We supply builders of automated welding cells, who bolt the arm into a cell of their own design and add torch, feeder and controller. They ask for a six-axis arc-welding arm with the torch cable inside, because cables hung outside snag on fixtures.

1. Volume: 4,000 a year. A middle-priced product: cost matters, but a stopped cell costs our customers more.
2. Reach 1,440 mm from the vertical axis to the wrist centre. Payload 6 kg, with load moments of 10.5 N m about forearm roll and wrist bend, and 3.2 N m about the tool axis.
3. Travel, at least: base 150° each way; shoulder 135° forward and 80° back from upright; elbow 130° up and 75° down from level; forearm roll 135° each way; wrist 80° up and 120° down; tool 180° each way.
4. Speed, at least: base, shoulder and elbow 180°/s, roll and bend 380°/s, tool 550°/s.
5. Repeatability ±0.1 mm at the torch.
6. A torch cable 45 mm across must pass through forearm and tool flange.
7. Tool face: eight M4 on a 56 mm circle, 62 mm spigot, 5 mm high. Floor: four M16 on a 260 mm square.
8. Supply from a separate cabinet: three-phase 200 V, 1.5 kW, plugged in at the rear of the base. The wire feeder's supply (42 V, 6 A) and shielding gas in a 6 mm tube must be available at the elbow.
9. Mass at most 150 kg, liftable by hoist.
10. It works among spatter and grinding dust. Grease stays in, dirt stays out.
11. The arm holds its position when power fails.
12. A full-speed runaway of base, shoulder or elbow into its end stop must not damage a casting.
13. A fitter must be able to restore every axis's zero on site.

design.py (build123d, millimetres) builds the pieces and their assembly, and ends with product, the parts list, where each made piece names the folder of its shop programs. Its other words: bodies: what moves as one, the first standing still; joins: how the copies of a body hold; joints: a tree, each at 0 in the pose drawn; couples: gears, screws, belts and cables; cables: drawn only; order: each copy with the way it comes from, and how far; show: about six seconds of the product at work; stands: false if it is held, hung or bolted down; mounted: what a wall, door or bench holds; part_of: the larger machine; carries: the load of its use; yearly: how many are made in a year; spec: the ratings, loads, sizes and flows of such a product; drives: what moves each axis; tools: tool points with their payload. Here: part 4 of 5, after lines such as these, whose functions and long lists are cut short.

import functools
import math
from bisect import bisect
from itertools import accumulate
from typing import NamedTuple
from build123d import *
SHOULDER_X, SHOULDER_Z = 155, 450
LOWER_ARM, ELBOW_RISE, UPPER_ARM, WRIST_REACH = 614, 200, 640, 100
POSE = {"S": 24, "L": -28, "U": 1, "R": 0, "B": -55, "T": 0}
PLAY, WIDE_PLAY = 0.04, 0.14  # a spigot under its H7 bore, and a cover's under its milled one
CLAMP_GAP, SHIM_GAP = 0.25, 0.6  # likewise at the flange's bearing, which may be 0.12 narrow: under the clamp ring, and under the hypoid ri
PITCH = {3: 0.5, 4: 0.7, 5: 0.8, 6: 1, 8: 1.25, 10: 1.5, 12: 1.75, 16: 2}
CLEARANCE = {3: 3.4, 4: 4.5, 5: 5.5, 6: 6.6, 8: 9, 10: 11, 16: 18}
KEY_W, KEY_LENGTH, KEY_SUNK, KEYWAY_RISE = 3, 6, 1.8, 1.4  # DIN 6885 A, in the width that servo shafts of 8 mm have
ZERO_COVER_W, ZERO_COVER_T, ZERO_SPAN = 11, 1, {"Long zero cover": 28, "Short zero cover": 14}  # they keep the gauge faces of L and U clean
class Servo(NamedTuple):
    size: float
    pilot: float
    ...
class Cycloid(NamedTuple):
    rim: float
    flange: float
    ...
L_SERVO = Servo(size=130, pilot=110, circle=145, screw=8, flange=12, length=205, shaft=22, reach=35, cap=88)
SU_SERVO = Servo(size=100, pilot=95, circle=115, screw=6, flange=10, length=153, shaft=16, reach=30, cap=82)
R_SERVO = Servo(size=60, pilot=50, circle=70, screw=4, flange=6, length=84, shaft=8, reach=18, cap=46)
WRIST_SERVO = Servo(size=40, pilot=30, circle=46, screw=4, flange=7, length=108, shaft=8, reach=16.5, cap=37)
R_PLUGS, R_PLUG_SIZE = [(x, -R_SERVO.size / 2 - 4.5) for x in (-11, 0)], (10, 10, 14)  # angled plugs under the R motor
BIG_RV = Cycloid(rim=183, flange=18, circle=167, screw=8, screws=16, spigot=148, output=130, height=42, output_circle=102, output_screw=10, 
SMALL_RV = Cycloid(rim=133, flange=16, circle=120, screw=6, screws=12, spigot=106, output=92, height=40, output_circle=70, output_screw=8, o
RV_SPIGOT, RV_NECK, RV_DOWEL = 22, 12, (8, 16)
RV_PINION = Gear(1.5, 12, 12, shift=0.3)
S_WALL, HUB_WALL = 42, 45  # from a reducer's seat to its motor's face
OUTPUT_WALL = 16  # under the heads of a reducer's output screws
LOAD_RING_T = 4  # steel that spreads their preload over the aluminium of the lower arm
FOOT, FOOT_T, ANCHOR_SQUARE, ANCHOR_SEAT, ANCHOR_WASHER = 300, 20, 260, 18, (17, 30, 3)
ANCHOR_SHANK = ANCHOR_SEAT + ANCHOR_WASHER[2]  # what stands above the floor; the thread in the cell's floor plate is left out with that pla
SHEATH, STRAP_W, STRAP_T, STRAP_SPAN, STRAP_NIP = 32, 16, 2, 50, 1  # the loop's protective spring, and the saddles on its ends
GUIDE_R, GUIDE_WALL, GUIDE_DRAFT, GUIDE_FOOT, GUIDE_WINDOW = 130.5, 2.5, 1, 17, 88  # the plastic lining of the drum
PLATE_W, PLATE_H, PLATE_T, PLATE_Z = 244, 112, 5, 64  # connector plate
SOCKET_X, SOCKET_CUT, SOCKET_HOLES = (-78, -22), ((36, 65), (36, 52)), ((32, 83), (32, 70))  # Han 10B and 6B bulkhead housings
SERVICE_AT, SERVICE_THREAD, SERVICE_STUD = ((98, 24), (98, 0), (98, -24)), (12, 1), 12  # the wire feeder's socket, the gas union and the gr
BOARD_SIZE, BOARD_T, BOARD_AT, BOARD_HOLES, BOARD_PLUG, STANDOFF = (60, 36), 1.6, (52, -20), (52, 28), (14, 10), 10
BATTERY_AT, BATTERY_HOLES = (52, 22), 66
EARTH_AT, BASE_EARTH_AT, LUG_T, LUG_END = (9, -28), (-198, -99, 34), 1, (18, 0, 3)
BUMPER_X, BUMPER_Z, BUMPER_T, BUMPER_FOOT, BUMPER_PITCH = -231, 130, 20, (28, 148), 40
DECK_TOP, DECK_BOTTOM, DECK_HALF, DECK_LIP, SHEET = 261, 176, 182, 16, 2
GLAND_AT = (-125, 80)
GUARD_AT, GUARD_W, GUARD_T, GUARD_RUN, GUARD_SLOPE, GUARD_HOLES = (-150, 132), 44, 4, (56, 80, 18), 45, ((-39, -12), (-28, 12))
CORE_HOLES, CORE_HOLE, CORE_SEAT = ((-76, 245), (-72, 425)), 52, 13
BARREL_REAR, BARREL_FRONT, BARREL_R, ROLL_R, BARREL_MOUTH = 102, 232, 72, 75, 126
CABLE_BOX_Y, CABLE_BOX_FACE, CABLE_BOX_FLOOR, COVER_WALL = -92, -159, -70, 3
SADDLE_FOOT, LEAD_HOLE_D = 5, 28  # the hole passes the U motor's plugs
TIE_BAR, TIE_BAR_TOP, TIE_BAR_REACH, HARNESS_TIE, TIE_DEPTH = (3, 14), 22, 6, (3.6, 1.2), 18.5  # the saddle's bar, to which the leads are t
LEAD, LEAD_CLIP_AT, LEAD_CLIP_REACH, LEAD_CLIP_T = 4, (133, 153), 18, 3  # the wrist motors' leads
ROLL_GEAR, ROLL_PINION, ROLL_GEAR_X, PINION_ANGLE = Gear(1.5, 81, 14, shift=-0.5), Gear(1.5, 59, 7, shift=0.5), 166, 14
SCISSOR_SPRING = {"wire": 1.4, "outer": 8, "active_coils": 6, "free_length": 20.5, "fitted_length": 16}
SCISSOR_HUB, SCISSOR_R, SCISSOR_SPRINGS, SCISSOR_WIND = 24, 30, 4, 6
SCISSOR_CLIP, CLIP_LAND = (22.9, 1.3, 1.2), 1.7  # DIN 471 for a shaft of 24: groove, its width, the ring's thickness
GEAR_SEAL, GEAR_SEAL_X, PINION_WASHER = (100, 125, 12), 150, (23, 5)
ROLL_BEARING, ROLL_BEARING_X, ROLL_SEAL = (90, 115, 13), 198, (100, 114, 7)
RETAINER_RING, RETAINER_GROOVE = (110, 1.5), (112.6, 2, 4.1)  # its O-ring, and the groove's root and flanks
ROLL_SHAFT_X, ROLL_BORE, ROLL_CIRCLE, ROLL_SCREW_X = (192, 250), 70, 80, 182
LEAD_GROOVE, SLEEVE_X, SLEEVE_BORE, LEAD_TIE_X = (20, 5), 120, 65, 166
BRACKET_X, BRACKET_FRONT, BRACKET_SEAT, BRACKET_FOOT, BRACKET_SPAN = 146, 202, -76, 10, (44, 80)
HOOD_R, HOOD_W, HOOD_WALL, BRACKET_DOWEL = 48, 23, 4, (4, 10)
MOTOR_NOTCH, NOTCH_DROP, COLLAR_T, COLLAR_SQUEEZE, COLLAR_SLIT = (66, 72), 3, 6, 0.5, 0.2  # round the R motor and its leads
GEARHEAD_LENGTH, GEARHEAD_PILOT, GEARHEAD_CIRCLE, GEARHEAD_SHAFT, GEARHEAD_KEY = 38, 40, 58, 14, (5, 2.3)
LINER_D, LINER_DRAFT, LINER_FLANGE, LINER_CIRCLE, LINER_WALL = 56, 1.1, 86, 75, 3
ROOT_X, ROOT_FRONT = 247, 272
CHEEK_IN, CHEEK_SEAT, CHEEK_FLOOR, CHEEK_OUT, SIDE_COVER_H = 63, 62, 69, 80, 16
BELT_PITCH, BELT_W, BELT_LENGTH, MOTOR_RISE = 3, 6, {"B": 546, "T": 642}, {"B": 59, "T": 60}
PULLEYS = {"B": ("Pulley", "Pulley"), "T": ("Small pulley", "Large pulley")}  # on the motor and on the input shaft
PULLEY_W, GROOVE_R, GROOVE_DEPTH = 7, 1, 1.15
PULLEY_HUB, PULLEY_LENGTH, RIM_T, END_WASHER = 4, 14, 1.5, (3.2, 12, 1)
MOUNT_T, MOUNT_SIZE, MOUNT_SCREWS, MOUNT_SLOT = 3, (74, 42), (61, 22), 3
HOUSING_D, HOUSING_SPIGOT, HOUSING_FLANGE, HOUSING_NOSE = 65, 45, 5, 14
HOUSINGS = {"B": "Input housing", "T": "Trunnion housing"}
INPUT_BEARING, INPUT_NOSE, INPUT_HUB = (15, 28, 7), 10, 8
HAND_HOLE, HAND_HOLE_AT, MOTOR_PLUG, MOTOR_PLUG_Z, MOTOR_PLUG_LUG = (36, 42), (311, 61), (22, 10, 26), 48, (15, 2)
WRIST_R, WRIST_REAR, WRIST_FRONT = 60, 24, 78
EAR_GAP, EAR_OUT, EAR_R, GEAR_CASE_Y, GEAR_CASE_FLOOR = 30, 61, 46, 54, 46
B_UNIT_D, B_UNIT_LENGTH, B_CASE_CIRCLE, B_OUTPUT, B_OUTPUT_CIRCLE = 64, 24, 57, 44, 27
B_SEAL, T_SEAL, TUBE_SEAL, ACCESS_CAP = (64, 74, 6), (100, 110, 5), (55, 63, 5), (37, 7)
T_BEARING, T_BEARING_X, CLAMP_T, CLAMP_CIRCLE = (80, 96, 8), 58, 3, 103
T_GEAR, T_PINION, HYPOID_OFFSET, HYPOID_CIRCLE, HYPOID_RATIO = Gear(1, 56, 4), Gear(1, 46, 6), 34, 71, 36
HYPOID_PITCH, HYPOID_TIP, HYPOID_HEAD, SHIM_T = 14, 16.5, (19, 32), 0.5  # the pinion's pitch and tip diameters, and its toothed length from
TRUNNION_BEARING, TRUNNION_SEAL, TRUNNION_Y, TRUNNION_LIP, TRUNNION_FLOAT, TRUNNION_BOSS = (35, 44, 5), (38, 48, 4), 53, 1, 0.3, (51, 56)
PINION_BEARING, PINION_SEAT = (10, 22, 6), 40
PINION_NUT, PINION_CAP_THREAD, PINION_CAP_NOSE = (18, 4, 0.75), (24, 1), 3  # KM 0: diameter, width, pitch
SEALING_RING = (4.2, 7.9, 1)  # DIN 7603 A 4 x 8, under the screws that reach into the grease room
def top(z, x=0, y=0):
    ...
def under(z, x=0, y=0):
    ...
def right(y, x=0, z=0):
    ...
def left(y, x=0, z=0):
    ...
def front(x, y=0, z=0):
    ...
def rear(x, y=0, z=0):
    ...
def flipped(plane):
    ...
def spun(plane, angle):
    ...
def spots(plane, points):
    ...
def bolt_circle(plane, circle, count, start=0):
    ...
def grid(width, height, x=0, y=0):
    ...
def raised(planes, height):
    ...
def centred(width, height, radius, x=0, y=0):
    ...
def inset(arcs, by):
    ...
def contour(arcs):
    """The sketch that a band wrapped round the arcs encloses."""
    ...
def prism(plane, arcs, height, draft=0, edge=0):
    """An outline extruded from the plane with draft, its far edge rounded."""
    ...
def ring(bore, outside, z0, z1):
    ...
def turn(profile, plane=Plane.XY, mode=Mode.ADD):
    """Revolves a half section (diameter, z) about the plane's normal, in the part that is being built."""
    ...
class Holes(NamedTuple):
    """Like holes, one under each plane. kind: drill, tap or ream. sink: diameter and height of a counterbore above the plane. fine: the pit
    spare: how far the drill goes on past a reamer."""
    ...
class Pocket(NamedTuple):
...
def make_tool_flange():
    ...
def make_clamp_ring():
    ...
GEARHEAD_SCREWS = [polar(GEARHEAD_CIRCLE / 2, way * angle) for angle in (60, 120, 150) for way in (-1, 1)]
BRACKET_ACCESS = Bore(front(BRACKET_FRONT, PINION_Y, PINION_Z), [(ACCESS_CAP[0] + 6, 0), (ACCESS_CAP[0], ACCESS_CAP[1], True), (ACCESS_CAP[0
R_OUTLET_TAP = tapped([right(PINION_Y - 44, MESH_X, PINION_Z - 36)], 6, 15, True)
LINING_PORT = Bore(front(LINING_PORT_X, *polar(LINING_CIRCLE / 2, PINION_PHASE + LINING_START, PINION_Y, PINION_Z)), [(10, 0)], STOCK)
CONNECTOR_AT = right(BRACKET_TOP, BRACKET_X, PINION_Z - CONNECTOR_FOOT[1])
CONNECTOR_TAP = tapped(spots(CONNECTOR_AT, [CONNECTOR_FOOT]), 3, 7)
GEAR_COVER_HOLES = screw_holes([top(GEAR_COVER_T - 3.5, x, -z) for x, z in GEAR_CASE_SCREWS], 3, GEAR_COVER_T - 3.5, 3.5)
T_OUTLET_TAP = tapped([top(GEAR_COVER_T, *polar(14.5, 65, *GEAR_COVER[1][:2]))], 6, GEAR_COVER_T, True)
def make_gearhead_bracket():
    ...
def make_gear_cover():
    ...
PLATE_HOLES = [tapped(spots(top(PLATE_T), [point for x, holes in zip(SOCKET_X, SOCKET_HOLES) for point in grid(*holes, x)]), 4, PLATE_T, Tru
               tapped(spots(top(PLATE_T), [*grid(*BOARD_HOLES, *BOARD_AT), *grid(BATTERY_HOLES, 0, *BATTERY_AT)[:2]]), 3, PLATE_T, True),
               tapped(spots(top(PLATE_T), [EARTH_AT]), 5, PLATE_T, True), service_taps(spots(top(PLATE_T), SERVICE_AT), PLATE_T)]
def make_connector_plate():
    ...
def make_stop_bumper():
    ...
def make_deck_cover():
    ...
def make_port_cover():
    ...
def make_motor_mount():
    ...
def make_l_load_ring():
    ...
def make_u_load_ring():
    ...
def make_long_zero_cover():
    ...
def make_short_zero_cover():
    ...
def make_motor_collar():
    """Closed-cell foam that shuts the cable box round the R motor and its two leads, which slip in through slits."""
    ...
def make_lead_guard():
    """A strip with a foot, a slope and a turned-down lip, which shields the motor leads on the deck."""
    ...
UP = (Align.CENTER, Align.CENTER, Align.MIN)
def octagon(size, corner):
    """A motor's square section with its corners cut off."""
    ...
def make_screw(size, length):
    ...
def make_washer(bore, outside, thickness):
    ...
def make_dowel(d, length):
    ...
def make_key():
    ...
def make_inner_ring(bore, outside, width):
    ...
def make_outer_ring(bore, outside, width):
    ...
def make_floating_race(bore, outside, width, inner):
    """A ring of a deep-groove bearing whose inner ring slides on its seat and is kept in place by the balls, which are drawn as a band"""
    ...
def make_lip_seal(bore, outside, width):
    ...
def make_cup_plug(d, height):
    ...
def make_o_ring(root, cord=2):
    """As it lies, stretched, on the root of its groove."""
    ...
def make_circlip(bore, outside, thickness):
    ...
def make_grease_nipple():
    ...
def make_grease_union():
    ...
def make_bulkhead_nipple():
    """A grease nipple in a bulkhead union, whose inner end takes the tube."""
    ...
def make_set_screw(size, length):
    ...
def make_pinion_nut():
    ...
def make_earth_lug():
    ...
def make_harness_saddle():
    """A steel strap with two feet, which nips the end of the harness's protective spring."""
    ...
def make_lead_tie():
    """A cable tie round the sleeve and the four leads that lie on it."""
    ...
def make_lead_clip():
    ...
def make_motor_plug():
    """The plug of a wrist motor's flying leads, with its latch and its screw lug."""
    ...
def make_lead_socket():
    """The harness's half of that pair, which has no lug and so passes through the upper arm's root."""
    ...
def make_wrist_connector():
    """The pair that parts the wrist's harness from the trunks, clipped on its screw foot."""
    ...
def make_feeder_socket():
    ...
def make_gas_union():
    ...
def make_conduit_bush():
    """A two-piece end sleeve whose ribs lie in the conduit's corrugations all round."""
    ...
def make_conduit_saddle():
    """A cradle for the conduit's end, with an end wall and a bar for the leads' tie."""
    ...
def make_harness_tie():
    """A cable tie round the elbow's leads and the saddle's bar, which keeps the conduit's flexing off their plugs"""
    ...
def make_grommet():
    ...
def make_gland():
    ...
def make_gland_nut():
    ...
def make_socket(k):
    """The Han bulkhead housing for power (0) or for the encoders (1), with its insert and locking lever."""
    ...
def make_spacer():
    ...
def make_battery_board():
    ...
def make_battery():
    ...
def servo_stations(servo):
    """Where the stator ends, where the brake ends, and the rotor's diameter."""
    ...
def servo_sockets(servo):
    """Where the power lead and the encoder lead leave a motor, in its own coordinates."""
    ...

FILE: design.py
def make_stator(servo):
    """Flange, pilot and wound stator of an AC servo."""
    brake, _, rotor = servo_stations(servo)
    size = servo.size
    with BuildPart() as stator:
        extrude(contour(octagon(size, 0.08 * size)), -servo.flange)
        extrude(contour(octagon(0.96 * size, 0.29 * size)), brake)
        turn([(0, 0), (servo.pilot - PLAY, 0), (servo.pilot - PLAY, 2.5, C), (0, 2.5)])
        if size >= SU_SERVO.size:
            with Locations((0, 0, brake + 8)), PolarLocations(0.48 * size, 4), GridLocations(1, 0.07 * size, 1, 4):
                Box(0.04 * size, 0.03 * size, -brake - servo.flange - 16, align=UP)  # cooling ribs
            for at in bolt_circle(under(-servo.flange), 1.06 * size, 4, 27):  # tie screws in their bosses
                turn(ring(0, 9, 0, -brake - servo.flange - 4), at)
                add(at.offset(-brake - servo.flange - 4).location * make_screw(4, 4))
        turn([(0, brake), (rotor + 1, brake), (rotor + 1, -servo.flange), (servo.shaft + 3.1, -servo.flange), (servo.shaft + 3.1, 3), (0, 3)], mode=Mode.SUBTRACT)
        hole = servo.screw if servo is WRIST_SERVO else CLEARANCE[servo.screw]
        cut(Holes(motor_holes(servo, top(0)), "drill", hole, servo.flange))
    return stator.part


def make_brake(servo):
    """The spring-applied brake behind the stator, with the power socket."""
    brake, encoder, rotor = servo_stations(servo)
    with BuildPart() as case:
        add(prism(under(brake), octagon(servo.size, 0.29 * servo.size), brake - encoder, edge=0.03 * servo.size))
        turn([(0, encoder), (servo.shaft + 0.1, encoder), (servo.shaft + 0.1, brake - 8), (1.6 * rotor, brake - 8), (1.6 * rotor, brake), (0, brake)], mode=Mode.SUBTRACT)
        if servo.size >= SU_SERVO.size:
            turn([(0, -24), (26, -24), (26, -18), (22, -18), (22, -12), (26, -12), (26, 0, 2), (0, 0)], servo_sockets(servo)[0])
            with Locations((0, 0, encoder + 7)), PolarLocations(servo.size / 2, 3, 90, 270), GridLocations(1, 0.08 * servo.size, 1, 5):
                Box(5, 0.035 * servo.size, brake - encoder - 12, align=UP, mode=Mode.SUBTRACT)
        if servo is R_SERVO:
            add([prism(flipped(socket), centred(*R_PLUG_SIZE[:2], 1), R_PLUG_SIZE[2], edge=0.8) for socket in servo_sockets(servo)])
    return case.part


def make_encoder(servo):
    """The absolute encoder's cap, with its socket."""
    _, encoder, rotor = servo_stations(servo)
    with BuildPart() as cap:
        add(prism(under(encoder), octagon(servo.cap, 0.27 * servo.cap), servo.length + encoder, 2, 1.2))
        turn(ring(0, rotor + 4, encoder - 12, encoder), mode=Mode.SUBTRACT)
        if servo.size >= SU_SERVO.size:
            turn([(0, -24), (20, -24), (20, -16), (16, -16), (16, -11), (20, -11), (20, 0, 2), (0, 0)], servo_sockets(servo)[1])
            add([at.location * make_screw(3, 3) for at in bolt_circle(under(1.2 - servo.length), 0.85 * servo.cap, 4, 45)])
    return cap.part


def servo_key(servo):
    """Width and height of the shaft's key, and the thread in its end."""
    return {8: (3, 1.2, 3), 16: (5, 2, 5), 22: (6, 2.5, 5)}[servo.shaft]


def make_rotor(servo):
    """Keyed shaft, magnet drum, brake disc and encoder disc."""
    brake, encoder, rotor = servo_stations(servo)
    shaft, (width, height, thread) = servo.shaft, servo_key(servo)
    with BuildPart() as part:
        turn([(0, encoder - 7), (rotor, encoder - 7), (rotor, encoder - 5), (shaft, encoder - 5), (shaft, brake - 7.8), (1.5 * rotor, brake - 7.8), (1.5 * rotor, brake - 4), (shaft, brake - 4),
              (shaft, brake + 4), (rotor, brake + 4), (rotor, -servo.flange - 0.2), (shaft + 3, -servo.flange - 0.2), (shaft + 3, 3), (shaft, 3), (shaft, servo.reach, C),
              (thread, servo.reach), (thread, servo.reach - 3 * thread), (0, servo.reach - 3 * thread)])
        with Locations((shaft / 2, 0, 6)):
            Box(2 * height, width, servo.reach - 8, align=UP)
    return part.part


def make_rv_case(rv):
    """The pin ring of a cycloidal reducer, with its rim and the groove of its O-ring."""
    neck, race = rv.flange + RV_NECK, rv.output + 0.1
    with BuildPart() as case:
        turn([(rv.spigot - PLAY, -RV_SPIGOT, 1), (rv.spigot - PLAY, -9.4), (rv.groove, -9.4), (rv.groove, -6.6), (rv.spigot - PLAY, -6.6), (rv.spigot - PLAY, 0), (rv.rim, 0, 1),
              (rv.rim, rv.flange, 1), (rv.spigot, rv.flange), (rv.spigot, neck, 1), (race, neck), (race, 16.05), (race + 6, 16.05), (race + 6, -0.05), (race, -0.05), (race, -RV_SPIGOT)])
        cut(screw_holes(case_holes(rv, top(rv.flange)), rv.screw, rv.flange))
    return case.part


def rv_output_taps(rv):
    return tapped(bolt_circle(top(rv.height), rv.output_circle, rv.output_screws), rv.output_screw, 17)


def make_rv_carrier(rv):
    """The output of a cycloidal reducer: carrier, cranks, discs and spur gears as one body."""
    mesh = tip_d(RV_PINION) + 1
    with BuildPart() as carrier:
        turn([(rv.output - PLAY, -RV_SPIGOT), (rv.output - PLAY, 0), (rv.output + 6, 0), (rv.output + 6, 16), (rv.output - PLAY, 16), (rv.output - PLAY, rv.height, 1),
              (mesh, rv.height), (mesh, 12), (40, 12), (40, -RV_SPIGOT)])
        cut(rv_output_taps(rv), Holes(output_dowel(rv, top(rv.height)), "drill", RV_DOWEL[0], RV_DOWEL[1] / 2))
    return carrier.part


def input_gear_length(wall):
    return wall + 25


def make_input_gear(servo, wall):
    """The reducer's own input gear, bored and keyed for its motor."""
    width, height, thread = servo_key(servo)
    length, sleeve, neck = input_gear_length(wall), servo.reach + 2, RV_PINION.module * (RV_PINION.teeth - 2)
    with BuildPart() as gear:
        turn([(servo.shaft + 12, 0), (servo.shaft + 12, sleeve, 2), (neck, sleeve), (neck, length - RV_PINION.width), (tip_d(RV_PINION), length - RV_PINION.width), (tip_d(RV_PINION), length),
              (CLEARANCE[thread], length), (CLEARANCE[thread], servo.reach - 3), (servo.shaft, servo.reach - 3), (servo.shaft, 0)])
        cut_keyway(servo.shaft, 0, servo.reach - 3, width, height + 0.3)
        cut_teeth(RV_PINION, length - RV_PINION.width)
    return gear.part


GEARHEAD_TAPS = tapped(motor_holes(R_SERVO, under(0)), R_SERVO.screw, 10)
GEARHEAD_HOLES = screw_holes(spots(under(16), GEARHEAD_SCREWS), 3, GEARHEAD_LENGTH - 16, 17)
GEARHEAD_SHOULDER = GEARHEAD_LENGTH + ROLL_GEAR_X - BRACKET_X
GEARHEAD_END = tapped([top(GEARHEAD_SHOULDER + PINION_LENGTH - 0.5)], 6, 13)
R_GENERATOR_HUB = R_SERVO.reach - 2.5
B_UNIT_TAPS = tapped(bolt_circle(top(0), B_CASE_CIRCLE, 12), 3, 14)
B_OUTPUT_TAPS = Holes(bolt_circle(under(-B_UNIT_LENGTH), B_OUTPUT_CIRCLE, 6), "drill", 4, 6)


def make_gearhead_case():
    with BuildPart() as case:
        extrude(contour(octagon(R_SERVO.size, 0.08 * R_SERVO.size)), GEARHEAD_LENGTH)
        turn([(0, 0), (GEARHEAD_PILOT - PLAY, 0), (GEARHEAD_PILOT - PLAY, GEARHEAD_LENGTH + 10, C), (0, GEARHEAD_LENGTH + 10)])
        turn([(0, 0), (R_SERVO.pilot, 0), (R_SERVO.pilot, 3), (44.1, 3), (44.1, 30.1), (20.1, 30.1), (20.1, 60), (0, 60)], mode=Mode.SUBTRACT)
        cut(GEARHEAD_TAPS, GEARHEAD_HOLES)
    return case.part


def make_gearhead_output():
    """Flexspline cup and keyed output shaft."""
    end = GEARHEAD_END.at[0].origin.Z
    with BuildPart() as output:
        turn([(44, 6), (44, 30), (20, 30), (20, GEARHEAD_SHOULDER), (GEARHEAD_SHAFT, GEARHEAD_SHOULDER), (GEARHEAD_SHAFT, end, C), (0, end), (0, 26), (42, 26), (42, 6)])
        with Locations((GEARHEAD_SHAFT / 2, 0, GEARHEAD_SHOULDER + 1)):
            Box(4, GEARHEAD_KEY[0], 14, align=UP)
        cut(GEARHEAD_END)
    return output.part


def make_wave_generator(bore, hub):
    with BuildPart() as generator:
        turn(ring(bore, 18, 0, hub))
        turn([(41.8, hub - INPUT_HUB), (41.8, hub, C), (17, hub), (17, hub - INPUT_HUB)])
        cut_keyway(bore, 0, hub)
    return generator.part


def make_bend_case():
    return make_turned([(B_UNIT_D, 0, C), (HOUSING_SPIGOT, 0, C), (HOUSING_SPIGOT, -8.9), (B_OUTPUT + 0.1, -8.9), (B_OUTPUT + 0.1, -13.9), (B_OUTPUT + 6.1, -13.9),
                        (B_OUTPUT + 6.1, -18.1), (B_OUTPUT + 0.1, -18.1), (B_OUTPUT + 0.1, 3 - B_UNIT_LENGTH), (B_UNIT_D, 3 - B_UNIT_LENGTH, 1)], B_UNIT_TAPS)


def make_bend_output():
    return make_turned([(15, -B_UNIT_LENGTH), (B_OUTPUT - PLAY, -B_UNIT_LENGTH, 0.3), (B_OUTPUT - PLAY, -18), (B_OUTPUT + 6, -18), (B_OUTPUT + 6, -14), (B_OUTPUT, -14), (B_OUTPUT, -9),
                        (B_OUTPUT - 2, -9), (B_OUTPUT - 2, -17.1), (15, -17.1)], B_OUTPUT_TAPS)


HYPOID_FACE = HYPOID_AT[0] + HYPOID_PITCH / 2
HYPOID_TAPS = tapped(bolt_circle(top(T_BEARING_X), HYPOID_CIRCLE, 6), 4, 9, True)
T_PINION_Y = GEAR_CASE_FLOOR + T_GEAR_TEETH
TAIL_BEARING_Y = T_PINION_Y - SHIM_T - PINION_BEARING[2]
HYPOID_KEY = front(PINION_BEARING[0] / 2 - KEY_SUNK, 0, T_PINION_Y + T_PINION.width / 2)
HYPOID_END = tapped([top(T_PINION_Y + T_PINION.width - 0.2)], 3, 7)
HYPOID_THREAD = (0.5 - THRUST_END, -0.5 - THRUST_END - PINION_NUT[1])


def make_hypoid_ring():
    """Ring and pinion are drawn to their pitch surfaces, which touch; their 72 teeth and two threads stand 1.25 beyond these"""
    shoulder, spigot = T_BEARING[0] + 4.5, T_BEARING[0] - 0.1
    return make_turned([(90, HYPOID_FACE), (90, T_BEARING_X - 2), (shoulder, T_BEARING_X - 2), (shoulder, T_BEARING_X - SHIM_T), (spigot, T_BEARING_X - SHIM_T), (spigot, T_BEARING_X),
                        (TUBE_SEAL[0] + PLAY, T_BEARING_X, 1), (TUBE_SEAL[0] + PLAY, T_BEARING_X - 9), (HYPOID_CIRCLE + 7, T_BEARING_X - 9), (HYPOID_CIRCLE + 7, HYPOID_FACE)], HYPOID_TAPS)


def make_hypoid_pinion():
    """The head lies beside a preloaded pair of angular-contact bearings, which takes its thrust. The shank crosses the wrist to a floating bearing and the spur pinion."""
    d, (near, far), shoulder, end = PINION_BEARING[0], HYPOID_HEAD, SHIM_T - PINION_SEAT, HYPOID_END.at[0].origin.Z
    return make_turned([(0, HYPOID_THREAD[1]), (d, HYPOID_THREAD[1], C), (d, shoulder), (d + 3, shoulder), (d + 3, -far), (HYPOID_PITCH, -far), (HYPOID_PITCH, -near), (d - 1, 2 - near),
                        (d - 1, TAIL_BEARING_Y - 5), (d + 2, TAIL_BEARING_Y - 3), (d + 2, TAIL_BEARING_Y), (d, TAIL_BEARING_Y), (d, end, 0.3), (0, end)], Pocket(HYPOID_KEY, KEY, 3), HYPOID_END)


def make_belt(axis):
    pulleys = [(x, 0, PULLEY_D[name] / 2) for x, name in zip((0, BELT_CENTRES[axis]), PULLEYS[axis])]
    with BuildPart() as belt:
        extrude(contour(inset(pulleys, -1)), BELT_W)
        extrude(contour(pulleys), BELT_W, mode=Mode.SUBTRACT)
    return belt.part


# ================================================================ where everything sits
FRAME = {"base": Location()}
FRAME["head"] = Rot(0, 0, POSE["S"])
FRAME["lower arm"] = FRAME["head"] * Pos(SHOULDER_X, 0, SHOULDER_Z) * Rot(0, POSE["L"], 0)
FRAME["elbow"] = FRAME["lower arm"] * Pos(0, 0, LOWER_ARM) * Rot(0, -POSE["U"], 0)
FRAME["upper arm"] = FRAME["elbow"] * Pos(0, 0, ELBOW_RISE) * Rot(POSE["R"], 0, 0)
FRAME["wrist"] = FRAME["upper arm"] * Pos(UPPER_ARM, 0, 0) * Rot(0, -POSE["B"], 0)
FRAME["flange"] = FRAME["wrist"] * Rot(POSE["T"], 0, 0)
CARRIER = {"S rotor": "head", "L rotor": "head", "U rotor": "elbow", "R rotor": "elbow", "R pinion": "elbow",
           "B rotor": "upper arm", "B input": "upper arm", "T rotor": "upper arm", "T input": "upper arm", "T pinion": "wrist"}
FRAME.update({body: FRAME[link] for body, link in CARRIER.items()})


class MainAxis(NamedTuple):
    rv: Cycloid
    servo: Servo
    seat: Plane
    wall: float
    housing: str
    output: str
    sockets: float  # the way that the motor's sockets point
    case_screw: int
    motor_screw: int
    ratio: int

    @property
    def motor(self):
        return spun(self.seat.offset(-self.wall), self.sockets)

MAIN = {"S": MainAxis(BIG_RV, SU_SERVO, S_AT, S_WALL, "head", "base", 180, 70, 20, 102),
        "L": MainAxis(BIG_RV, L_SERVO, L_AT, HUB_WALL, "head", "lower arm", 180, 30, 25, 121),
        "U": MainAxis(SMALL_RV, SU_SERVO, U_AT, HUB_WALL, "elbow", "lower arm", 0, 30, 20, 108)}
R_MOTOR = front(BRACKET_X - GEARHEAD_LENGTH, PINION_Y, PINION_Z)
ROLL_AXIS = spun(front(0), 90)  # the lead groove is on top
RETAINER_AT = front(BARREL_FRONT - RETAINER_NOSE, 0, ELBOW_RISE)
R_OUTPUT = spun(R_MOTOR, PINION_PHASE)
SCISSOR_FACE = R_OUTPUT.offset(GEARHEAD_SHOULDER + ROLL_PINION.width)
MESH_ANGLE = math.degrees(math.atan2(HYPOID_OFFSET, HYPOID_AT[0]))
HYPOID = spun(left(0, *HYPOID_AT), MESH_ANGLE + 180 / T_PINION.teeth)
INPUT = {"B": TIP["B"], "T": spun(TIP["T"], MESH_ANGLE - POSE["B"])}
B_UNIT = right(-CHEEK_SEAT, UPPER_ARM)
PLATE_FRONT = PLATE_AT.offset(PLATE_T)
DECK_COVER_TOP = DECK_TOP + SHEET

SEATS = {}  # piece: [(body, plane in the frame of that body)]
SCREWS = {}  # piece: (size, length)


def seat(name, body, *planes):
    SEATS.setdefault(name, []).extend((body, plane) for plane in planes)


def screw(name, body, planes, size, length):
    seat(name, body, *planes)
    SCREWS[name] = (size, length)


def end_screw(name, body, at):
    seat(f"{name} washer", body, at)
    screw(f"{name} screw", body, [at.offset(END_WASHER[2])], 3, 6)


def within(place, planes):
    return [Plane(place.location * plane.location) for plane in planes]


def behind_plate(points):
    return [flipped(plane) for plane in spots(PLATE_AT, points)]


seat("Base", "base", top(0))
seat("Anchor washer", "base", *ANCHORS)
seat("Anchor screw", "base", *raised(ANCHORS, ANCHOR_WASHER[2]))
seat("Stop bumper", "base", BUMPER_SEAT.at)
screw("Bumper screw", "base", raised(BUMPER_TAPS.at, BUMPER_T), 10, 35)
seat("Connector plate", "base", PLATE_AT)
screw("Plate screw", "base", raised(PLATE_TAPS.at, PLATE_T), 5, 12)
for name, x in zip(("Power socket", "Cable socket"), SOCKET_X):
    seat(name, "base", *spots(PLATE_FRONT, [(x, 0)]))
for name, at, outlet in zip(("Feeder socket", "Gas union"), spots(PLATE_FRONT, SERVICE_AT), SERVICE_SEATS):
    seat(name, "base", at)
    seat(name, "elbow", outlet)
seat("Grease union", "base", S_INLET.offset(1.5))
seat("Bulkhead nipple", "base", *spots(PLATE_FRONT, SERVICE_AT[2:]))
screw("Socket screw", "base", raised(within(PLATE_AT, PLATE_HOLES[0].at), 4), 4, 8)
for at in (spun(*behind_plate([EARTH_AT]), -90), BASE_EARTH):
    seat("Earth lug", "base", at)
    screw("Earth screw", "base", [at.offset(LUG_T)], 5, 6)
for body, at in (("base", BASE_STRAP), ("head", DECK_STRAP)):
    seat("Harness saddle", body, at)
    screw("Harness screw", body, spots(at.offset(STRAP_T), STRAP_HOLES), 5, 10)
seat("Harness guide", "base", top(0))
screw("Guide screw", "base", raised(SHELF_TAPS.at, GUIDE_WALL), 5, 12)
seat("Board spacer", "base", *behind_plate(grid(*BOARD_HOLES, *BOARD_AT)))
seat("Battery board", "base", *raised(behind_plate([BOARD_AT]), STANDOFF))
screw("Board screw", "base", raised(behind_plate(grid(*BOARD_HOLES, *BOARD_AT)), STANDOFF + BOARD_T), 3, 6)
seat("Battery pack", "base", *behind_plate([BATTERY_AT]))
screw("Battery screw", "base", raised(behind_plate(grid(BATTERY_HOLES, 0, *BATTERY_AT)[:2]), 3), 3, 8)

for name, axis in MAIN.items():
    rv, servo, output = axis.rv, axis.servo, axis.seat.offset(axis.rv.height)
    seat(f"{name} reducer case", axis.housing, axis.seat)
    seat(f"{name} reducer carrier", axis.housing, axis.seat)
    seat(f"{name} O-ring", axis.housing, axis.seat.offset(-8))
    seat(f"{name} dowel", axis.housing, *raised(output_dowel(rv, output), -RV_DOWEL[1] / 2))
    screw(f"{name} case screw", axis.housing, case_holes(rv, axis.seat.offset(rv.flange)), rv.screw, axis.case_screw)
    spread = LOAD_RING_T * (axis.output == "lower arm")
    if spread:
        seat(f"{name} load ring", axis.output, {"L": ARM_L_DISH, "U": ARM_U_DISH}[name].at)
    screw(f"{name} output screw", axis.housing, raised(within(axis.seat, rv_output_taps(rv).at), OUTPUT_WALL + spread), rv.output_screw, 35 if spread else 30)
    for part in ("stator", "brake", "encoder"):
        seat(f"{name} {part}", axis.housing, axis.motor)
    seat(f"{name} rotor", f"{name} rotor", axis.motor)
    seat(f"{name} input gear", f"{name} rotor", axis.motor.offset(3))
    reach = 3 + input_gear_length(axis.wall)
    screw(f"{name} gear screw", f"{name} rotor", [axis.motor.offset(reach)], 5, 5 * round((reach - servo.reach + 10) / 5))
    screw(f"{name} motor screw", axis.housing, motor_holes(servo, flipped(axis.motor).offset(servo.flange)), servo.screw, axis.motor_screw)
    for part in ("reducer carrier", "dowel", "output screw"):  # these belong to the link on the reducer's output
        shift = {"S": Pos(0, 0, 0), "L": Pos(-SHOULDER_X, 0, -SHOULDER_Z), "U": Pos(0, 0, LOWER_ARM)}[name]
        SEATS[f"{name} {part}"] = [(axis.output, Plane(shift * plane.location)) for _, plane in SEATS[f"{name} {part}"]]

seat("Turning head", "head", top(0))
seat("Motor base", "head", under(S_MOTOR_Z))
seat("Deck cover", "head", top(DECK_TOP))
screw("Deck screw", "head", raised(DECK_TAPS.at, SHEET), 5, 10)
seat("Cable gland", "head", top(DECK_COVER_TOP, *GLAND_AT))
seat("Gland nut", "head", under(DECK_TOP, *GLAND_AT))
seat("Lead guard", "head", top(DECK_COVER_TOP, *GUARD_AT))
screw("Guard screw", "head", raised(GUARD_TAPS.at, SHEET + GUARD_T), 5, 12)
seat("Grease nipple", "head", *L_GREASE_TAPS.at)
seat("Grease plug", "head", *S_GREASE_TAPS.at)
seat("Conduit bush", "head", CONDUIT_MOUTH)
seat("Conduit screw", "head", *CONDUIT_TAP.at)
screw("Blanking screw", "head", EAR_TAP.at, 6, 8)
seat("Long zero cover", "head", HEAD_ZERO_AT)
screw("Zero cover screw", "head", raised(HEAD_ZERO_TAPS.at, ZERO_COVER_T), 3, 5)

seat("Lower arm", "lower arm", top(0))
seat("Core plug", "lower arm", *raised([bore.at for bore in CORE_SEATS], -CORE_SEAT))
seat("Grease plug", "lower arm", *ARM_OUTLET_TAPS.at)
seat("Short zero cover", "lower arm", *ARM_ZERO.at)
screw("Zero cover screw", "lower arm", raised(ARM_ZERO_TAPS.at, ZERO_COVER_T), 3, 5)
seat("Harness cover", "lower arm", top(0))
screw("Harness cover screw", "lower arm", raised(HARNESS_COVER_TAPS.at, COVER_WALL), 5, 12)

seat("Elbow housing", "elbow", top(0))
seat("Grease plug", "elbow", *U_GREASE_TAPS.at, *raised(within(RETAINER_AT, R_INLET_TAP.at), -0.5), *R_OUTLET_TAP.at)
seat("Lead clip", "elbow", *LEAD_CLIP_TAP.at)
screw("Clip screw", "elbow", raised(LEAD_CLIP_TAP.at, LEAD_CLIP_T), 4, 10)
seat("Grommet", "elbow", LEAD_HOLE)
seat("Conduit saddle", "elbow", *SADDLE_TAP.at)
screw("Saddle screw", "elbow", raised(SADDLE_TAP.at, SADDLE_FOOT), 4, 10)
seat("Harness tie", "elbow", spout_section(TIE_DEPTH))
screw("Blanking screw", "elbow", NECK_TAP.at, 6, 8)
seat("Port cover", "elbow", PORT)
screw("Port screw", "elbow", raised(PORT_TAPS.at, SHEET), 4, 8)
seat("Cable box cover", "elbow", top(0))
screw("Cable box screw", "elbow", raised(CABLE_BOX_TAPS.at, COVER_LAND), 4, 12)
seat("Rear cap", "elbow", ROLL_REAR.offset(-CAP_NOSE))
screw("Cap screw", "elbow", raised(CAP_TAPS.at, 4), 4, 10)
seat("Liner", "elbow", spun(top(ELBOW_RISE, LINER_X), -90))
screw("Liner screw", "elbow", within(ROLL_REAR.offset(LINER_WALL - CAP_NOSE), LINER_TAPS.at), 4, 10)
seat("Roll retainer", "elbow", RETAINER_AT)
screw("Retainer screw", "elbow", within(RETAINER_AT, RETAINER_HOLES.at), 5, 20)
seat("Retainer O-ring", "elbow", RETAINER_AT.offset(sum(RETAINER_GROOVE[1:]) / 2))
seat("Roll seal", "elbow", front(ROOT_X - 1 - ROLL_SEAL[2], 0, ELBOW_RISE))
seat("Roll bearing outer", "elbow", *[front(ROLL_BEARING_X + k * ROLL_BEARING[2], 0, ELBOW_RISE) for k in (0, 1)])
seat("Roll bearing inner", "upper arm", *[front(ROLL_BEARING_X + k * ROLL_BEARING[2]) for k in (0, 1)])
seat("Roll shaft", "upper arm", ROLL_AXIS.offset(ROLL_SHAFT_X[0]))
seat("Roll gear", "upper arm", ROLL_AXIS.offset(GEAR_REAR))
seat("Gear seal", "elbow", GEAR_SEAL_SEAT.at.offset(-GEAR_SEAL[2]))
seat("Lead sleeve", "upper arm", ROLL_AXIS.offset(SLEEVE_X))
seat("Lead tie", "upper arm", ROLL_AXIS.offset(LEAD_TIE_X))
screw("Roll gear screw", "upper arm", within(ROLL_AXIS.offset(ROLL_SCREW_X), ROLL_SHAFT_TAPS.at), 5, 20)
screw("Roll bolt", "upper arm", spots(rear(ROLL_SCREW_X), ROLL_BOLTS), 5, 80)
seat("Gearhead bracket", "elbow", top(0))
seat("Bracket dowel", "elbow", *raised(BRACKET_DOWELS, -BRACKET_DOWEL[1] / 2))
seat("Access plug", "elbow", BRACKET_ACCESS.at.offset(-ACCESS_CAP[1]))
seat("Motor collar", "elbow", R_MOTOR.offset(1 - COLLAR_T))
seat("Wrist connector", "elbow", CONNECTOR_AT)
screw("Connector screw", "elbow", raised(CONNECTOR_TAP.at, MOTOR_PLUG_LUG[1]), 3, 8)
screw("Gearhead screw", "elbow", within(R_MOTOR, GEARHEAD_HOLES.at), 3, 30)
screw("Bracket screw", "elbow", raised(BRACKET_TAPS.at, BRACKET_FOOT), 5, 20)
for part in ("R gearhead case", "R stator", "R brake", "R encoder"):
    seat(part, "elbow", R_MOTOR)
screw("R motor screw", "elbow", motor_holes(R_SERVO, flipped(R_MOTOR).offset(R_SERVO.flange)), 4, 12)
seat("R rotor", "R rotor", R_MOTOR)
seat("R wave generator", "R rotor", R_MOTOR.offset(3))
end_screw("Hub", "R rotor", R_MOTOR.offset(3 + R_GENERATOR_HUB))
seat("R gearhead output", "R pinion", R_OUTPUT)
seat("Roll pinion", "R pinion", R_OUTPUT.offset(GEARHEAD_SHOULDER))
seat("Scissor gear", "R pinion", spun(SCISSOR_FACE, SCISSOR_LEAD))
for k in range(SCISSOR_SPRINGS):
    seat("Scissor spring", "R pinion", *within(spun(SCISSOR_FACE, 360 * k / SCISSOR_SPRINGS), [left(-SCISSOR_SPRING["fitted_length"] / 2, SCISSOR_R)]))
seat("Scissor circlip", "R pinion", R_OUTPUT.offset(GEARHEAD_SHOULDER + PINION_GROOVE[2] - SCISSOR_CLIP[2]))
seat("Pinion washer", "R pinion", R_OUTPUT.offset(GEARHEAD_SHOULDER + PINION_LENGTH))
screw("Pinion screw", "R pinion", [R_OUTPUT.offset(GEARHEAD_SHOULDER + PINION_LENGTH + PINION_WASHER[1])], 6, 16)
seat("Port plug", "elbow", LINING_PORT.at)

seat("Upper arm", "upper arm", top(0))
seat("Right cover", "upper arm", top(0))
seat("Left cover", "upper arm", top(0))
for name, side in SIDE.items():
    screw("Cover screw", "upper arm", raised(CHEEK_TAPS[side].at, COVER_LAND), 4, 12)
    seat("Motor mount", "upper arm", MOUNT[name])
    screw("Mount screw", "upper arm", raised(MOUNT_TAPS[name].at, MOUNT_T), 4, 10)
    screw("Wrist motor screw", "upper arm", motor_holes(WRIST_SERVO, MOUNT[name].offset(MOUNT_T)), 4, 8)
    for part in ("stator", "brake", "encoder"):
        seat(f"Wrist {part}", "upper arm", MOUNT[name])
    seat("Wrist rotor", f"{name} rotor", MOUNT[name])
    seat(HOUSINGS[name], "upper arm", TIP[name].offset(-HOUSING_NOSE))
    for part, body in (("Input bearing outer", "upper arm"), ("Input bearing inner", f"{name} input")):
        seat(part, body, *[TIP[name].offset(PULLEY_AT - k * INPUT_BEARING[2]) for k in (1, 2)])
    seat("Circlip", "upper arm", TIP[name].offset(PULLEY_AT - 2 * INPUT_BEARING[2] - CIRCLIP[2]))
    end_screw("Hub", f"{name} input", flipped(INPUT[name]).offset(HUB_DEPTH))
    for half in ("Motor plug", "Lead socket"):
        seat(half, "upper arm", PLUG_AT[name])
    screw("Plug screw", "upper arm", raised(PLUG_TAPS[name].at, MOTOR_PLUG_LUG[1]), 3, 8)
    seat("Input shaft", f"{name} input", INPUT[name].offset(-INPUT_DEPTH))
    seat("Key", f"{name} input", *within(INPUT[name].offset(-INPUT_DEPTH), INPUT_KEYS))
    for pulley, body, at in zip(PULLEYS[name], (f"{name} rotor", f"{name} input"), raised((MOUNT[name], INPUT[name]), PULLEY_AT)):
        seat(pulley, body, at)
        seat(f"{pulley} rim", body, at.offset(PULLEY_HUB), flipped(at.offset(PULLEY_LENGTH)))
        end_screw("Pulley", body, at.offset(PULLEY_LENGTH))
    seat(f"{name} belt", "upper arm", MOUNT[name].offset(PULLEY_AT + PULLEY_TEETH + (PULLEY_W - BELT_W) / 2))

seat("B reducer case", "upper arm", B_UNIT)
screw("B case screw", "upper arm", raised(B_CASE_HOLES.at, HOUSING_FLANGE), 3, 25)
screw("Housing screw", "upper arm", raised(TIP_TAPS.at, HOUSING_FLANGE), 3, 10)
seat("B wave generator", "B input", flipped(INPUT["B"]).offset(HUB_DEPTH - INPUT_HUB))
seat("B reducer output", "wrist", right(-CHEEK_SEAT))
screw("B output screw", "wrist", bolt_circle(B_SCREW_SEAT.at, B_OUTPUT_CIRCLE, 6), 4, 12)
seat("Wrist body", "wrist", top(0))
seat("Grease nipple", "wrist", T_GREASE_SEAT.at)
seat("B seal", "wrist", right(B_SEAL[2] - EAR_OUT))
seat("Access plug", "wrist", right(EAR_GAP + ACCESS_CAP[1] + 1))
seat("Gear cover", "wrist", left(GEAR_CASE_Y))
screw("Gear cover screw", "wrist", within(left(GEAR_CASE_Y), GEAR_COVER_HOLES.at), 3, 10)
seat("Grease plug", "wrist", *within(left(GEAR_CASE_Y - 0.5), T_OUTLET_TAP.at), *B_INLET_TAP.at, *raised(B_OUTLET_TAP.at, -0.5))
seat("Grease plug", "upper arm", *COVER_PLUG_TAP.at)
seat("Gear cover dowel", "wrist", *raised(GEAR_CASE_PINS.at, -4.5))
seat("Twist gear", "T input", INPUT["T"].offset(-HUB_DEPTH))
seat("Trunnion bearing inner", "upper arm", left(TRUNNION_Y, UPPER_ARM))
seat("Trunnion bearing outer", "wrist", left(TRUNNION_Y))
seat("Trunnion seal", "wrist", left(TRUNNION_Y + TRUNNION_BEARING[2]))
seat("Hypoid pinion", "T pinion", HYPOID)
seat("Key", "T pinion", *within(HYPOID, [HYPOID_KEY]))
seat("Twist pinion", "T pinion", HYPOID.offset(T_PINION_Y))
end_screw("Hub", "T pinion", HYPOID.offset(T_PINION_Y + T_PINION.width))
seat("Shim", "T pinion", HYPOID.offset(-PINION_SEAT), HYPOID.offset(T_PINION_Y - SHIM_T))  # the first sets the pinion's mounting distance
for race, body in (("inner", "T pinion"), ("outer", "wrist")):
    seat(f"Pinion bearing {race}", body, HYPOID.offset(TAIL_BEARING_Y))
    seat(f"Thrust bearing {race}", body, *[flipped(HYPOID).offset(PINION_SEAT + k * PINION_BEARING[2]) for k in (0, 1)])
seat("Pinion nut", "T pinion", flipped(HYPOID).offset(THRUST_END))
seat("Pinion cap", "wrist", flipped(HYPOID).offset(THRUST_END))
seat("Tube seal", "wrist", rear(WRIST_REAR + 2 + TUBE_SEAL[2]))
seat("Flange seal", "wrist", front(WRIST_FRONT - T_SEAL[2]))
seat("Flange bearing outer", "wrist", front(T_BEARING_X))
seat("Flange bearing inner", "flange", front(T_BEARING_X))
seat("Clamp ring", "wrist", front(CLAMP_X))
screw("Clamp screw", "wrist", raised(CLAMP_TAPS.at, CLAMP_GAP + CLAMP_T), 3, 8)
seat("Tool flange", "flange", front(0))
seat("Hypoid ring", "flange", front(0))
seat("Ring shim", "flange", front(T_BEARING_X - SHIM_T))  # sets the hypoid's backlash
seat("Sealing ring", "flange", *within(front(0), HYPOID_HOLES.at))
screw("Ring screw", "flange", within(front(SEALING_RING[2]), HYPOID_HOLES.at), 4, 40)


def placed(name, piece=None):
    """Every copy of a piece, in the pose of the product."""
    piece = piece or make_screw(*SCREWS[name])
    return [FRAME[body] * plane.location * piece for body, plane in SEATS[name]]


if __name__ == "__main__":
    assembly = Compound(children=[
        *placed("Base", make_base()),  # Base
        *placed("Anchor washer", make_washer(*ANCHOR_WASHER)),  # Anchor washer
        *placed("Anchor screw", make_screw(16, ANCHOR_SHANK)),  # Anchor screw
        *placed("Stop bumper", make_stop_bumper()),  # Stop bumper
        *placed("Bumper screw"),  # Bumper screw
        *placed("Connector plate", make_connector_plate()),  # Connector plate
        *placed("Plate screw"),  # Plate screw
        *placed("Power socket", make_socket(0)),  # Power socket
        *placed("Cable socket", make_socket(1)),  # Cable socket
        *placed("Feeder socket", make_feeder_socket()),  # Feeder socket
        *placed("Gas union", make_gas_union()),  # Gas union
        *placed("Bulkhead nipple", make_bulkhead_nipple()),  # Bulkhead nipple
        *placed("Grease union", make_grease_union()),  # Grease union
        *placed("Socket screw"),  # Socket screw
        *placed("Earth lug", make_earth_lug()),  # Earth lug
        *placed("Earth screw"),  # Earth screw
        *placed("Harness guide", make_harness_guide()),  # Harness guide
        *placed("Guide screw"),  # Guide screw
        *placed("Harness saddle", make_harness_saddle()),  # Harness saddle
        *placed("Harness screw"),  # Harness screw

        *placed("Board spacer", make_spacer()),  # Board spacer
        *placed("Battery board", make_battery_board()),  # Battery board
        *placed("Board screw"),  # Board screw
        *placed("Battery pack", make_battery()),  # Battery pack
        *placed("Battery screw"),  # Battery screw
        *placed("S reducer case", make_rv_case(BIG_RV)),  # S reducer case
        *placed("S reducer carrier", make_rv_carrier(BIG_RV)),  # S reducer carrier
        *placed("S input gear", make_input_gear(SU_SERVO, S_WALL)),  # S input gear
        *placed("S O-ring", make_o_ring(BIG_RV.groove)),  # S O-ring
        *placed("S dowel", make_dowel(*RV_DOWEL)),  # S dowel
        *placed("S stator", make_stator(SU_SERVO)),  # S stator
        *placed("S brake", make_brake(SU_SERVO)),  # S brake
        *placed("S encoder", make_encoder(SU_SERVO)),  # S encoder
        *placed("S rotor", make_rotor(SU_SERVO)),  # S rotor
        *placed("S case screw"),  # S case screw
        *placed("S output screw"),  # S output screw
        *placed("S gear screw"),  # S gear screw
        *placed("S motor screw"),  # S motor screw
        *placed("Turning head", make_turning_head()),  # Turning head
        *placed("Motor base", make_motor_base()),  # Motor base
        *placed("Deck cover", make_deck_cover()),  # Deck cover
        *placed("Deck screw"),  # Deck screw
        *placed("Cable gland", make_gland()),  # Cable gland
        *placed("Gland nut", make_gland_nut()),  # Gland nut
        *placed("Lead guard", make_lead_guard()),  # Lead guard
        *placed("Guard screw"),  # Guard screw
        *placed("Blanking screw"),  # Blanking screw
        *placed("Grease nipple", make_grease_nipple()),  # Grease nipple
        *placed("Grease plug", make_set_screw(6, 6)),  # Grease plug
        *placed("Conduit screw", make_set_screw(6, 8)),  # Conduit screw
        *placed("Conduit bush", make_conduit_bush()),  # Conduit bush
        *placed("L reducer case", make_rv_case(BIG_RV)),  # L reducer case
        *placed("L reducer carrier", make_rv_carrier(BIG_RV)),  # L reducer carrier
        *placed("L input gear", make_input_gear(L_SERVO, HUB_WALL)),  # L input gear
        *placed("L O-ring", make_o_ring(BIG_RV.groove)),  # L O-ring
        *placed("L dowel", make_dowel(*RV_DOWEL)),  # L dowel
        *placed("L stator", make_stator(L_SERVO)),  # L stator
        *placed("L brake", make_brake(L_SERVO)),  # L brake
        *placed("L encoder", make_encoder(L_SERVO)),  # L encoder
        *placed("L rotor", make_rotor(L_SERVO)),  # L rotor
        *placed("L case screw"),  # L case screw
        *placed("L output screw"),  # L output screw
        *placed("L load ring", make_l_load_ring()),  # L load ring
        *placed("L gear screw"),  # L gear screw
        *placed("L motor screw"),  # L motor screw
        *placed("Lower arm", make_lower_arm()),  # Lower arm
        *placed("Core plug", make_cup_plug(CORE_HOLE, 10)),  # Core plug
        *placed("Harness cover", make_harness_cover()),  # Harness cover
        *placed("Harness cover screw"),  # Harness cover screw
        *placed("Long zero cover", make_long_zero_cover()),  # Long zero cover
        *placed("Short zero cover", make_short_zero_cover()),  # Short zero cover
        *placed("Zero cover screw"),  # Zero cover screw
        *placed("U reducer case", make_rv_case(SMALL_RV)),  # U reducer case
        *placed("U reducer carrier", make_rv_carrier(SMALL_RV)),  # U reducer carrier
        *placed("U input gear", make_input_gear(SU_SERVO, HUB_WALL)),  # U input gear
        *placed("U O-ring", make_o_ring(SMALL_RV.groove)),  # U O-ring
        *placed("U dowel", make_dowel(*RV_DOWEL)),  # U dowel
        *placed("U stator", make_stator(SU_SERVO)),  # U stator
        *placed("U brake", make_brake(SU_SERVO)),  # U brake
        *placed("U encoder", make_encoder(SU_SERVO)),  # U encoder
        *placed("U rotor", make_rotor(SU_SERVO)),  # U rotor
        *placed("U case screw"),  # U case screw
        *placed("U output screw"),  # U output screw
        *placed("U load ring", make_u_load_ring()),  # U load ring
        *placed("U gear screw"),  # U gear screw
        *placed("U motor screw"),  # U motor screw
        *placed("Elbow housing", make_elbow_housing()),  # Elbow housing
        *placed("Port cover", make_port_cover()),  # Port cover
        *placed("Port screw"),  # Port screw
        *placed("Cable box cover", make_cable_box_cover()),  # Cable box cover
        *placed("Cable box screw"),  # Cable box screw
        *placed("Rear cap", make_rear_cap()),  # Rear cap
        *placed("Cap screw"),  # Cap screw
        *placed("Liner", make_liner()),  # Liner
        *placed("Liner screw"),  # Liner screw
        *placed("Grommet", make_grommet()),  # Grommet
        *placed("Conduit saddle", make_conduit_saddle()),  # Conduit saddle
        *placed("Saddle screw"),  # Saddle screw
        *placed("Harness tie", make_harness_tie()),  # Harness tie
        *placed("Lead clip", make_lead_clip()),  # Lead clip
        *placed("Clip screw"),  # Clip screw
        *placed("Wrist connector", make_wrist_connector()),  # Wrist connector
        *placed("Connector screw"),  # Connector screw
        *placed("Lead sleeve", make_lead_sleeve()),  # Lead sleeve
        *placed("Lead tie", make_lead_tie()),  # Lead tie
        *placed("Motor collar", make_motor_collar()),  # Motor collar
        *placed("Roll retainer", make_roll_retainer()),  # Roll retainer
        *placed("Retainer screw"),  # Retainer screw
        *placed("Retainer O-ring", make_o_ring(RETAINER_GROOVE[0], RETAINER_RING[1])),  # Retainer O-ring
        *placed("Roll seal", make_lip_seal(*ROLL_SEAL)),  # Roll seal
        *placed("Gear seal", make_lip_seal(*GEAR_SEAL)),  # Gear seal
        *placed("Roll bearing inner", make_inner_ring(*ROLL_BEARING)),  # Roll bearing inner
        *placed("Roll bearing outer", make_outer_ring(*ROLL_BEARING)),  # Roll bearing outer
        *placed("Roll shaft", make_roll_shaft()),  # Roll shaft
        *placed("Roll gear", make_roll_gear()),  # Roll gear
        *placed("Roll gear screw"),  # Roll gear screw
        *placed("Roll bolt"),  # Roll bolt
        *placed("Gearhead bracket", make_gearhead_bracket()),  # Gearhead bracket
        *placed("Gearhead screw"),  # Gearhead screw
        *placed("Bracket screw"),  # Bracket screw
        *placed("Bracket dowel", make_dowel(*BRACKET_DOWEL)),  # Bracket dowel
        *placed("R gearhead case", make_gearhead_case()),  # R gearhead case
        *placed("R gearhead output", make_gearhead_output()),  # R gearhead output
        *placed("R wave generator", make_wave_generator(R_SERVO.shaft, R_GENERATOR_HUB)),  # R wave generator
        *placed("Hub washer", make_washer(*END_WASHER)),  # Hub washer
        *placed("Hub screw"),  # Hub screw
        *placed("R stator", make_stator(R_SERVO)),  # R stator
        *placed("R brake", make_brake(R_SERVO)),  # R brake
        *placed("R encoder", make_encoder(R_SERVO)),  # R encoder
        *placed("R rotor", make_rotor(R_SERVO)),  # R rotor
        *placed("R motor screw"),  # R motor screw
        *placed("Roll pinion", make_roll_pinion()),  # Roll pinion
        *placed("Scissor gear", make_scissor_gear()),  # Scissor gear
        *placed("Scissor spring", make_scissor_spring()),  # Scissor spring
        *placed("Scissor circlip", make_circlip(SCISSOR_CLIP[0], SCISSOR_CLIP[0] + 6, SCISSOR_CLIP[2])),  # Scissor circlip
        *placed("Port plug", make_set_screw(6, 6)),  # Port plug
        *placed("Pinion washer", make_pinion_washer()),  # Pinion washer
        *placed("Pinion screw"),  # Pinion screw
        *placed("Upper arm", make_upper_arm()),  # Upper arm
        *placed("Right cover", make_right_cover()),  # Right cover
        *placed("Left cover", make_left_cover()),  # Left cover
        *placed("Cover screw"),  # Cover screw
        *placed("Motor mount", make_motor_mount()),  # Motor mount
        *placed("Mount screw"),  # Mount screw
        *placed("Wrist stator", make_stator(WRIST_SERVO)),  # Wrist stator
        *placed("Wrist brake", make_brake(WRIST_SERVO)),  # Wrist brake
        *placed("Wrist encoder", make_encoder(WRIST_SERVO)),  # Wrist encoder
        *placed("Wrist rotor", make_rotor(WRIST_SERVO)),  # Wrist rotor
        *placed("Wrist motor screw"),  # Wrist motor screw
        *placed("Motor plug", make_motor_plug()),  # Motor plug
        *placed("Lead socket", make_lead_socket()),  # Lead socket
        *placed("Plug screw"),  # Plug screw
        *placed("Input housing", make_input_housing()),  # Input housing
        *placed("Trunnion housing", make_trunnion_housing()),  # Trunnion housing
        *placed("Housing screw"),  # Housing screw
        *placed("Input bearing inner", make_inner_ring(*INPUT_BEARING)),  # Input bearing inner
        *placed("Input bearing outer", make_outer_ring(*INPUT_BEARING)),  # Input bearing outer
        *placed("Circlip", make_circlip(INPUT_BEARING[1] - 4, CIRCLIP[0], CIRCLIP[2])),  # Circlip
        *placed("Input shaft", make_input_shaft()),  # Input shaft
        *placed("Key", make_key()),  # Key
        *placed("Pulley", make_pulley()),  # Pulley
        *placed("Pulley rim", make_pulley_rim()),  # Pulley rim
        *placed("Small pulley", make_small_pulley()),  # Small pulley
        *placed("Small pulley rim", make_small_pulley_rim()),  # Small pulley rim
        *placed("Large pulley", make_large_pulley()),  # Large pulley
        *placed("Large pulley rim", make_large_pulley_rim()),  # Large pulley rim
        *placed("Pulley washer", make_washer(*END_WASHER)),  # Pulley washer
        *placed("Pulley screw"),  # Pulley screw
        *placed("B belt", make_belt("B")),  # B belt
        *placed("T belt", make_belt("T")),  # T belt
        *placed("B reducer case", make_bend_case()),  # B reducer case
        *placed("B reducer output", make_bend_output()),  # B reducer output
        *placed("B wave generator", make_wave_generator(INPUT_NOSE, INPUT_HUB)),  # B wave generator
        *placed("B case screw"),  # B case screw
        *placed("B output screw"),  # B output screw
        *placed("Wrist body", make_wrist_body()),  # Wrist body
        *placed("B seal", make_lip_seal(*B_SEAL)),  # B seal
        *placed("Access plug", make_cup_plug(*ACCESS_CAP)),  # Access plug
        *placed("Gear cover", make_gear_cover()),  # Gear cover
        *placed("Gear cover screw"),  # Gear cover screw
        *placed("Gear cover dowel", make_dowel(*GEAR_CASE_DOWEL)),  # Gear cover dowel
        *placed("Twist gear", make_twist_gear()),  # Twist gear
        *placed("Trunnion bearing inner", make_floating_race(*TRUNNION_BEARING, inner=True)),  # Trunnion bearing inner
        *placed("Trunnion bearing outer", make_floating_race(*TRUNNION_BEARING, inner=False)),  # Trunnion bearing outer
        *placed("Trunnion seal", make_lip_seal(*TRUNNION_SEAL)),  # Trunnion seal
        *placed("Hypoid pinion", make_hypoid_pinion()),  # Hypoid pinion
        *placed("Twist pinion", make_twist_pinion()),  # Twist pinion
        *placed("Pinion nut", make_pinion_nut()),  # Pinion nut
        *placed("Pinion cap", make_pinion_cap()),  # Pinion cap
        *placed("Shim", make_washer(PINION_BEARING[0], PINION_BEARING[0] + 3, SHIM_T)),  # Shim
        *placed("Thrust bearing inner", make_inner_ring(*PINION_BEARING)),  # Thrust bearing inner
        *placed("Thrust bearing outer", make_outer_ring(*PINION_BEARING)),  # Thrust bearing outer
        *placed("Pinion bearing inner", make_inner_ring(*PINION_BEARING)),  # Pinion bearing inner
        *placed("Pinion bearing outer", make_outer_ring(*PINION_BEARING)),  # Pinion bearing outer
        *placed("Tube seal", make_lip_seal(*TUBE_SEAL)),  # Tube seal
        *placed("Flange seal", make_lip_seal(*T_SEAL)),  # Flange seal
        *placed("Flange bearing inner", make_inner_ring(*T_BEARING)),  # Flange bearing inner
        *placed("Flange bearing outer", make_outer_ring(*T_BEARING)),  # Flange bearing outer
        *placed("Clamp ring", make_clamp_ring()),  # Clamp ring
        *placed("Clamp screw"),  # Clamp screw
        *placed("Tool flange", make_tool_flange()),  # Tool flange
        *placed("Hypoid ring", make_hypoid_ring()),  # Hypoid ring
        *placed("Ring shim", make_washer(T_BEARING[0], T_BEARING[0] + 5, SHIM_T)),  # Ring shim
        *placed("Sealing ring", make_washer(*SEALING_RING)),  # Sealing ring
        *placed("Ring screw"),  # Ring screw
    ])


# ================================================================ the product
BLUE, BLACK, STEEL, DARK_STEEL = "#1257b5 paint", "black paint", "steel", "blackened steel"


def copies(name, *numbers):
    return [f"{name}-{k}" for k in numbers or range(1, len(SEATS[name]) + 1)]


def point(body, *at):
    return [round(v, 4) for v in (FRAME[body] * Pos(*at)).position]


def way(body, *direction):
    return [round(v, 6) for v in ((FRAME[body] * Pos(*direction)).position - FRAME[body].position).normalized()]


def own_way(name, number=1, direction=(0, 0, 1)):
    body, plane = SEATS[name][number - 1]
    return way(body, *(plane.from_local_coords(direction) - plane.origin))


def thread(d, z0, z1, male=False, pitch=None):
    return {"male": male, "d": d, "pitch": pitch or PITCH[d], "from": [0, 0, z0], "to": [0, 0, z1]}


def threads(*patterns):
    return [{"male": False, "d": holes.d, "pitch": holes.pitch, "from": list(at.origin), "to": list(at.offset(-holes.depth).origin)} for holes in patterns for at in holes.at]


def bought(what, finish, grams, material="steel", **more):
    return {"bought": what, "finish": finish, "material": material, "grams": grams, **more}


def servo_parts(name, servo, rating, grams, cap=BLACK):
    flange = f"{servo.size} mm flange" + (" with tapped holes, flying leads" if servo is WRIST_SERVO else "")
    what = f"AC servo motor 200 V {rating}, {flange}, with oil seal, 24 V brake and absolute encoder ({name})"
    end = servo_key(servo)[2]
    return {f"{name} stator": bought(what, BLACK, 0.55 * grams, threads=threads(tapped(motor_holes(servo, top(0)), servo.screw, servo.flange)) if servo is WRIST_SERVO else []),
            f"{name} brake": bought(what, BLACK, 0.2 * grams),
            f"{name} encoder": bought(what, cap, 0.05 * grams),
            f"{name} rotor": bought(what, STEEL, 0.2 * grams, threads=[thread(end, servo.reach, servo.reach - 3 * end)])}


def reducer_parts(name, size, grams):
    axis = MAIN[name]
    what = f"cycloidal reducer {size}, {axis.ratio}:1, with main bearings, lip seal and input gear"
    return {f"{name} reducer case": bought(what, BLUE, 0.38 * grams),
            f"{name} reducer carrier": bought(what, STEEL, 0.6 * grams, threads=threads(rv_output_taps(axis.rv))),
            f"{name} input gear": bought(what, STEEL, 10 * axis.servo.shaft),
            f"{name} O-ring": bought(f"O-ring NBR {axis.rv.spigot - 6} x 2", "black rubber", 2, "rubber NBR"),  # stretched 2 to 3 % on its groove
            f"{name} dowel": {"bought": "ISO2338 {}x{}".format(*RV_DOWEL)}}


def lip_seal(size, grams):
    return bought("oil seal NBR {} x {} x {}".format(*size), "black rubber", grams, "rubber NBR")


MADE = {"Base": ("cast iron", BLUE), "Turning head": ("ductile iron", BLUE),
        "Lower arm": ("aluminium A356", BLUE), "Elbow housing": ("aluminium A356", BLUE), "Upper arm": ("aluminium A356", BLUE), "Wrist body": ("aluminium A356", BLUE),
        "Right cover": ("aluminium A380", BLUE), "Left cover": ("aluminium A380", BLUE), "Cable box cover": ("aluminium A380", BLUE), "Harness cover": ("ABS", "#1257b5 plastic"),
        "Connector plate": ("mild steel S235", BLUE), "Deck cover": ("steel DC01", BLUE), "Lead guard": ("structural steel S355", BLUE), "Port cover": ("steel DC01", BLUE), "Motor mount": ("steel DC01", "zinc steel"),
        "Motor base": ("aluminium 6061-T6", "aluminium"), "Roll retainer": ("aluminium 6061-T6", BLUE), "Rear cap": ("aluminium 6061-T6", BLUE), "Liner": ("PA6", "black plastic"),
        "Roll shaft": ("steel C45", STEEL), "Roll gear": ("steel C45", STEEL), "Roll pinion": ("case-hardening steel 16MnCr5", STEEL), "Gearhead bracket": ("aluminium A356", "aluminium"),
        "Input housing": ("aluminium 6061-T6", "aluminium"), "Input shaft": ("alloy steel 42CrMo4", STEEL), "Pulley": ("aluminium 6061-T6", "aluminium"), "Pulley rim": ("aluminium 6061-T6", "aluminium"),
        "Twist gear": ("case-hardening steel 16MnCr5", STEEL), "Twist pinion": ("case-hardening steel 16MnCr5", STEEL), "Gear cover": ("mild steel S235", BLUE),
        "Clamp ring": ("steel C45", STEEL), "Tool flange": ("steel C45", "nickel"), "Battery board": ("FR4", "green plastic"),
        "Scissor gear": ("case-hardening steel 16MnCr5", STEEL), "Scissor spring": ("spring steel", STEEL), "Lead sleeve": ("acetal (POM)", "black plastic"), "Motor collar": ("foam", "black rubber"),
        "L load ring": ("steel C45", BLUE), "U load ring": ("steel C45", BLUE), "Pinion cap": ("free-cutting steel 11SMnPb30", BLUE),
        **{name: ("stainless steel 304", "stainless steel") for name in ZERO_SPAN}, **{f"{size} pulley{rim}": ("aluminium 6061-T6", "aluminium") for size in ("Small", "Large") for rim in ("", " rim")},
        "Trunnion housing": ("steel C45", DARK_STEEL), "Pinion washer": ("alloy steel 42CrMo4", DARK_STEEL), "Stop bumper": ("mild steel S235", BLUE), "Harness guide": ("PA6", "black plastic")}
PAINTED_SCREWS = ("L case screw", "L output screw", "U case screw", "U output screw", "Deck screw", "Harness cover screw", "Cable box screw", "Cover screw", "Port screw", "Cap screw", "Guard screw", "Blanking screw", "Bumper screw")
BRIGHT_SCREWS = ("L motor screw", "U motor screw")
GEARHEAD = "strain wave gearbox size 17, 50:1, 60 mm flange, sealed keyed output shaft"
BEND_UNIT = "strain wave reducer unit size 17, 80:1, flat type with crossed-roller bearing"
HYPOID_SET = f"high-ratio hypoid reducer set {HYPOID_RATIO}:1, matched ring and pinion"
ROLL_BEARINGS = "angular-contact ball bearing 71818, {} x {} x {}, matched back to back for light preload".format(*ROLL_BEARING)
FLANGE_BEARING = "crossed-roller bearing RA8008, {} x {} x {}".format(*T_BEARING)
TRUNNION = "thin-section ball bearing 6707, {} x {} x {}".format(*TRUNNION_BEARING)
THRUST_BEARINGS = "angular-contact ball bearing 71900 AC, {} x {} x {}, matched back to back for light preload".format(*PINION_BEARING)  # C 2.9 kN, for a thrust of 250 N rated and 735 N peak
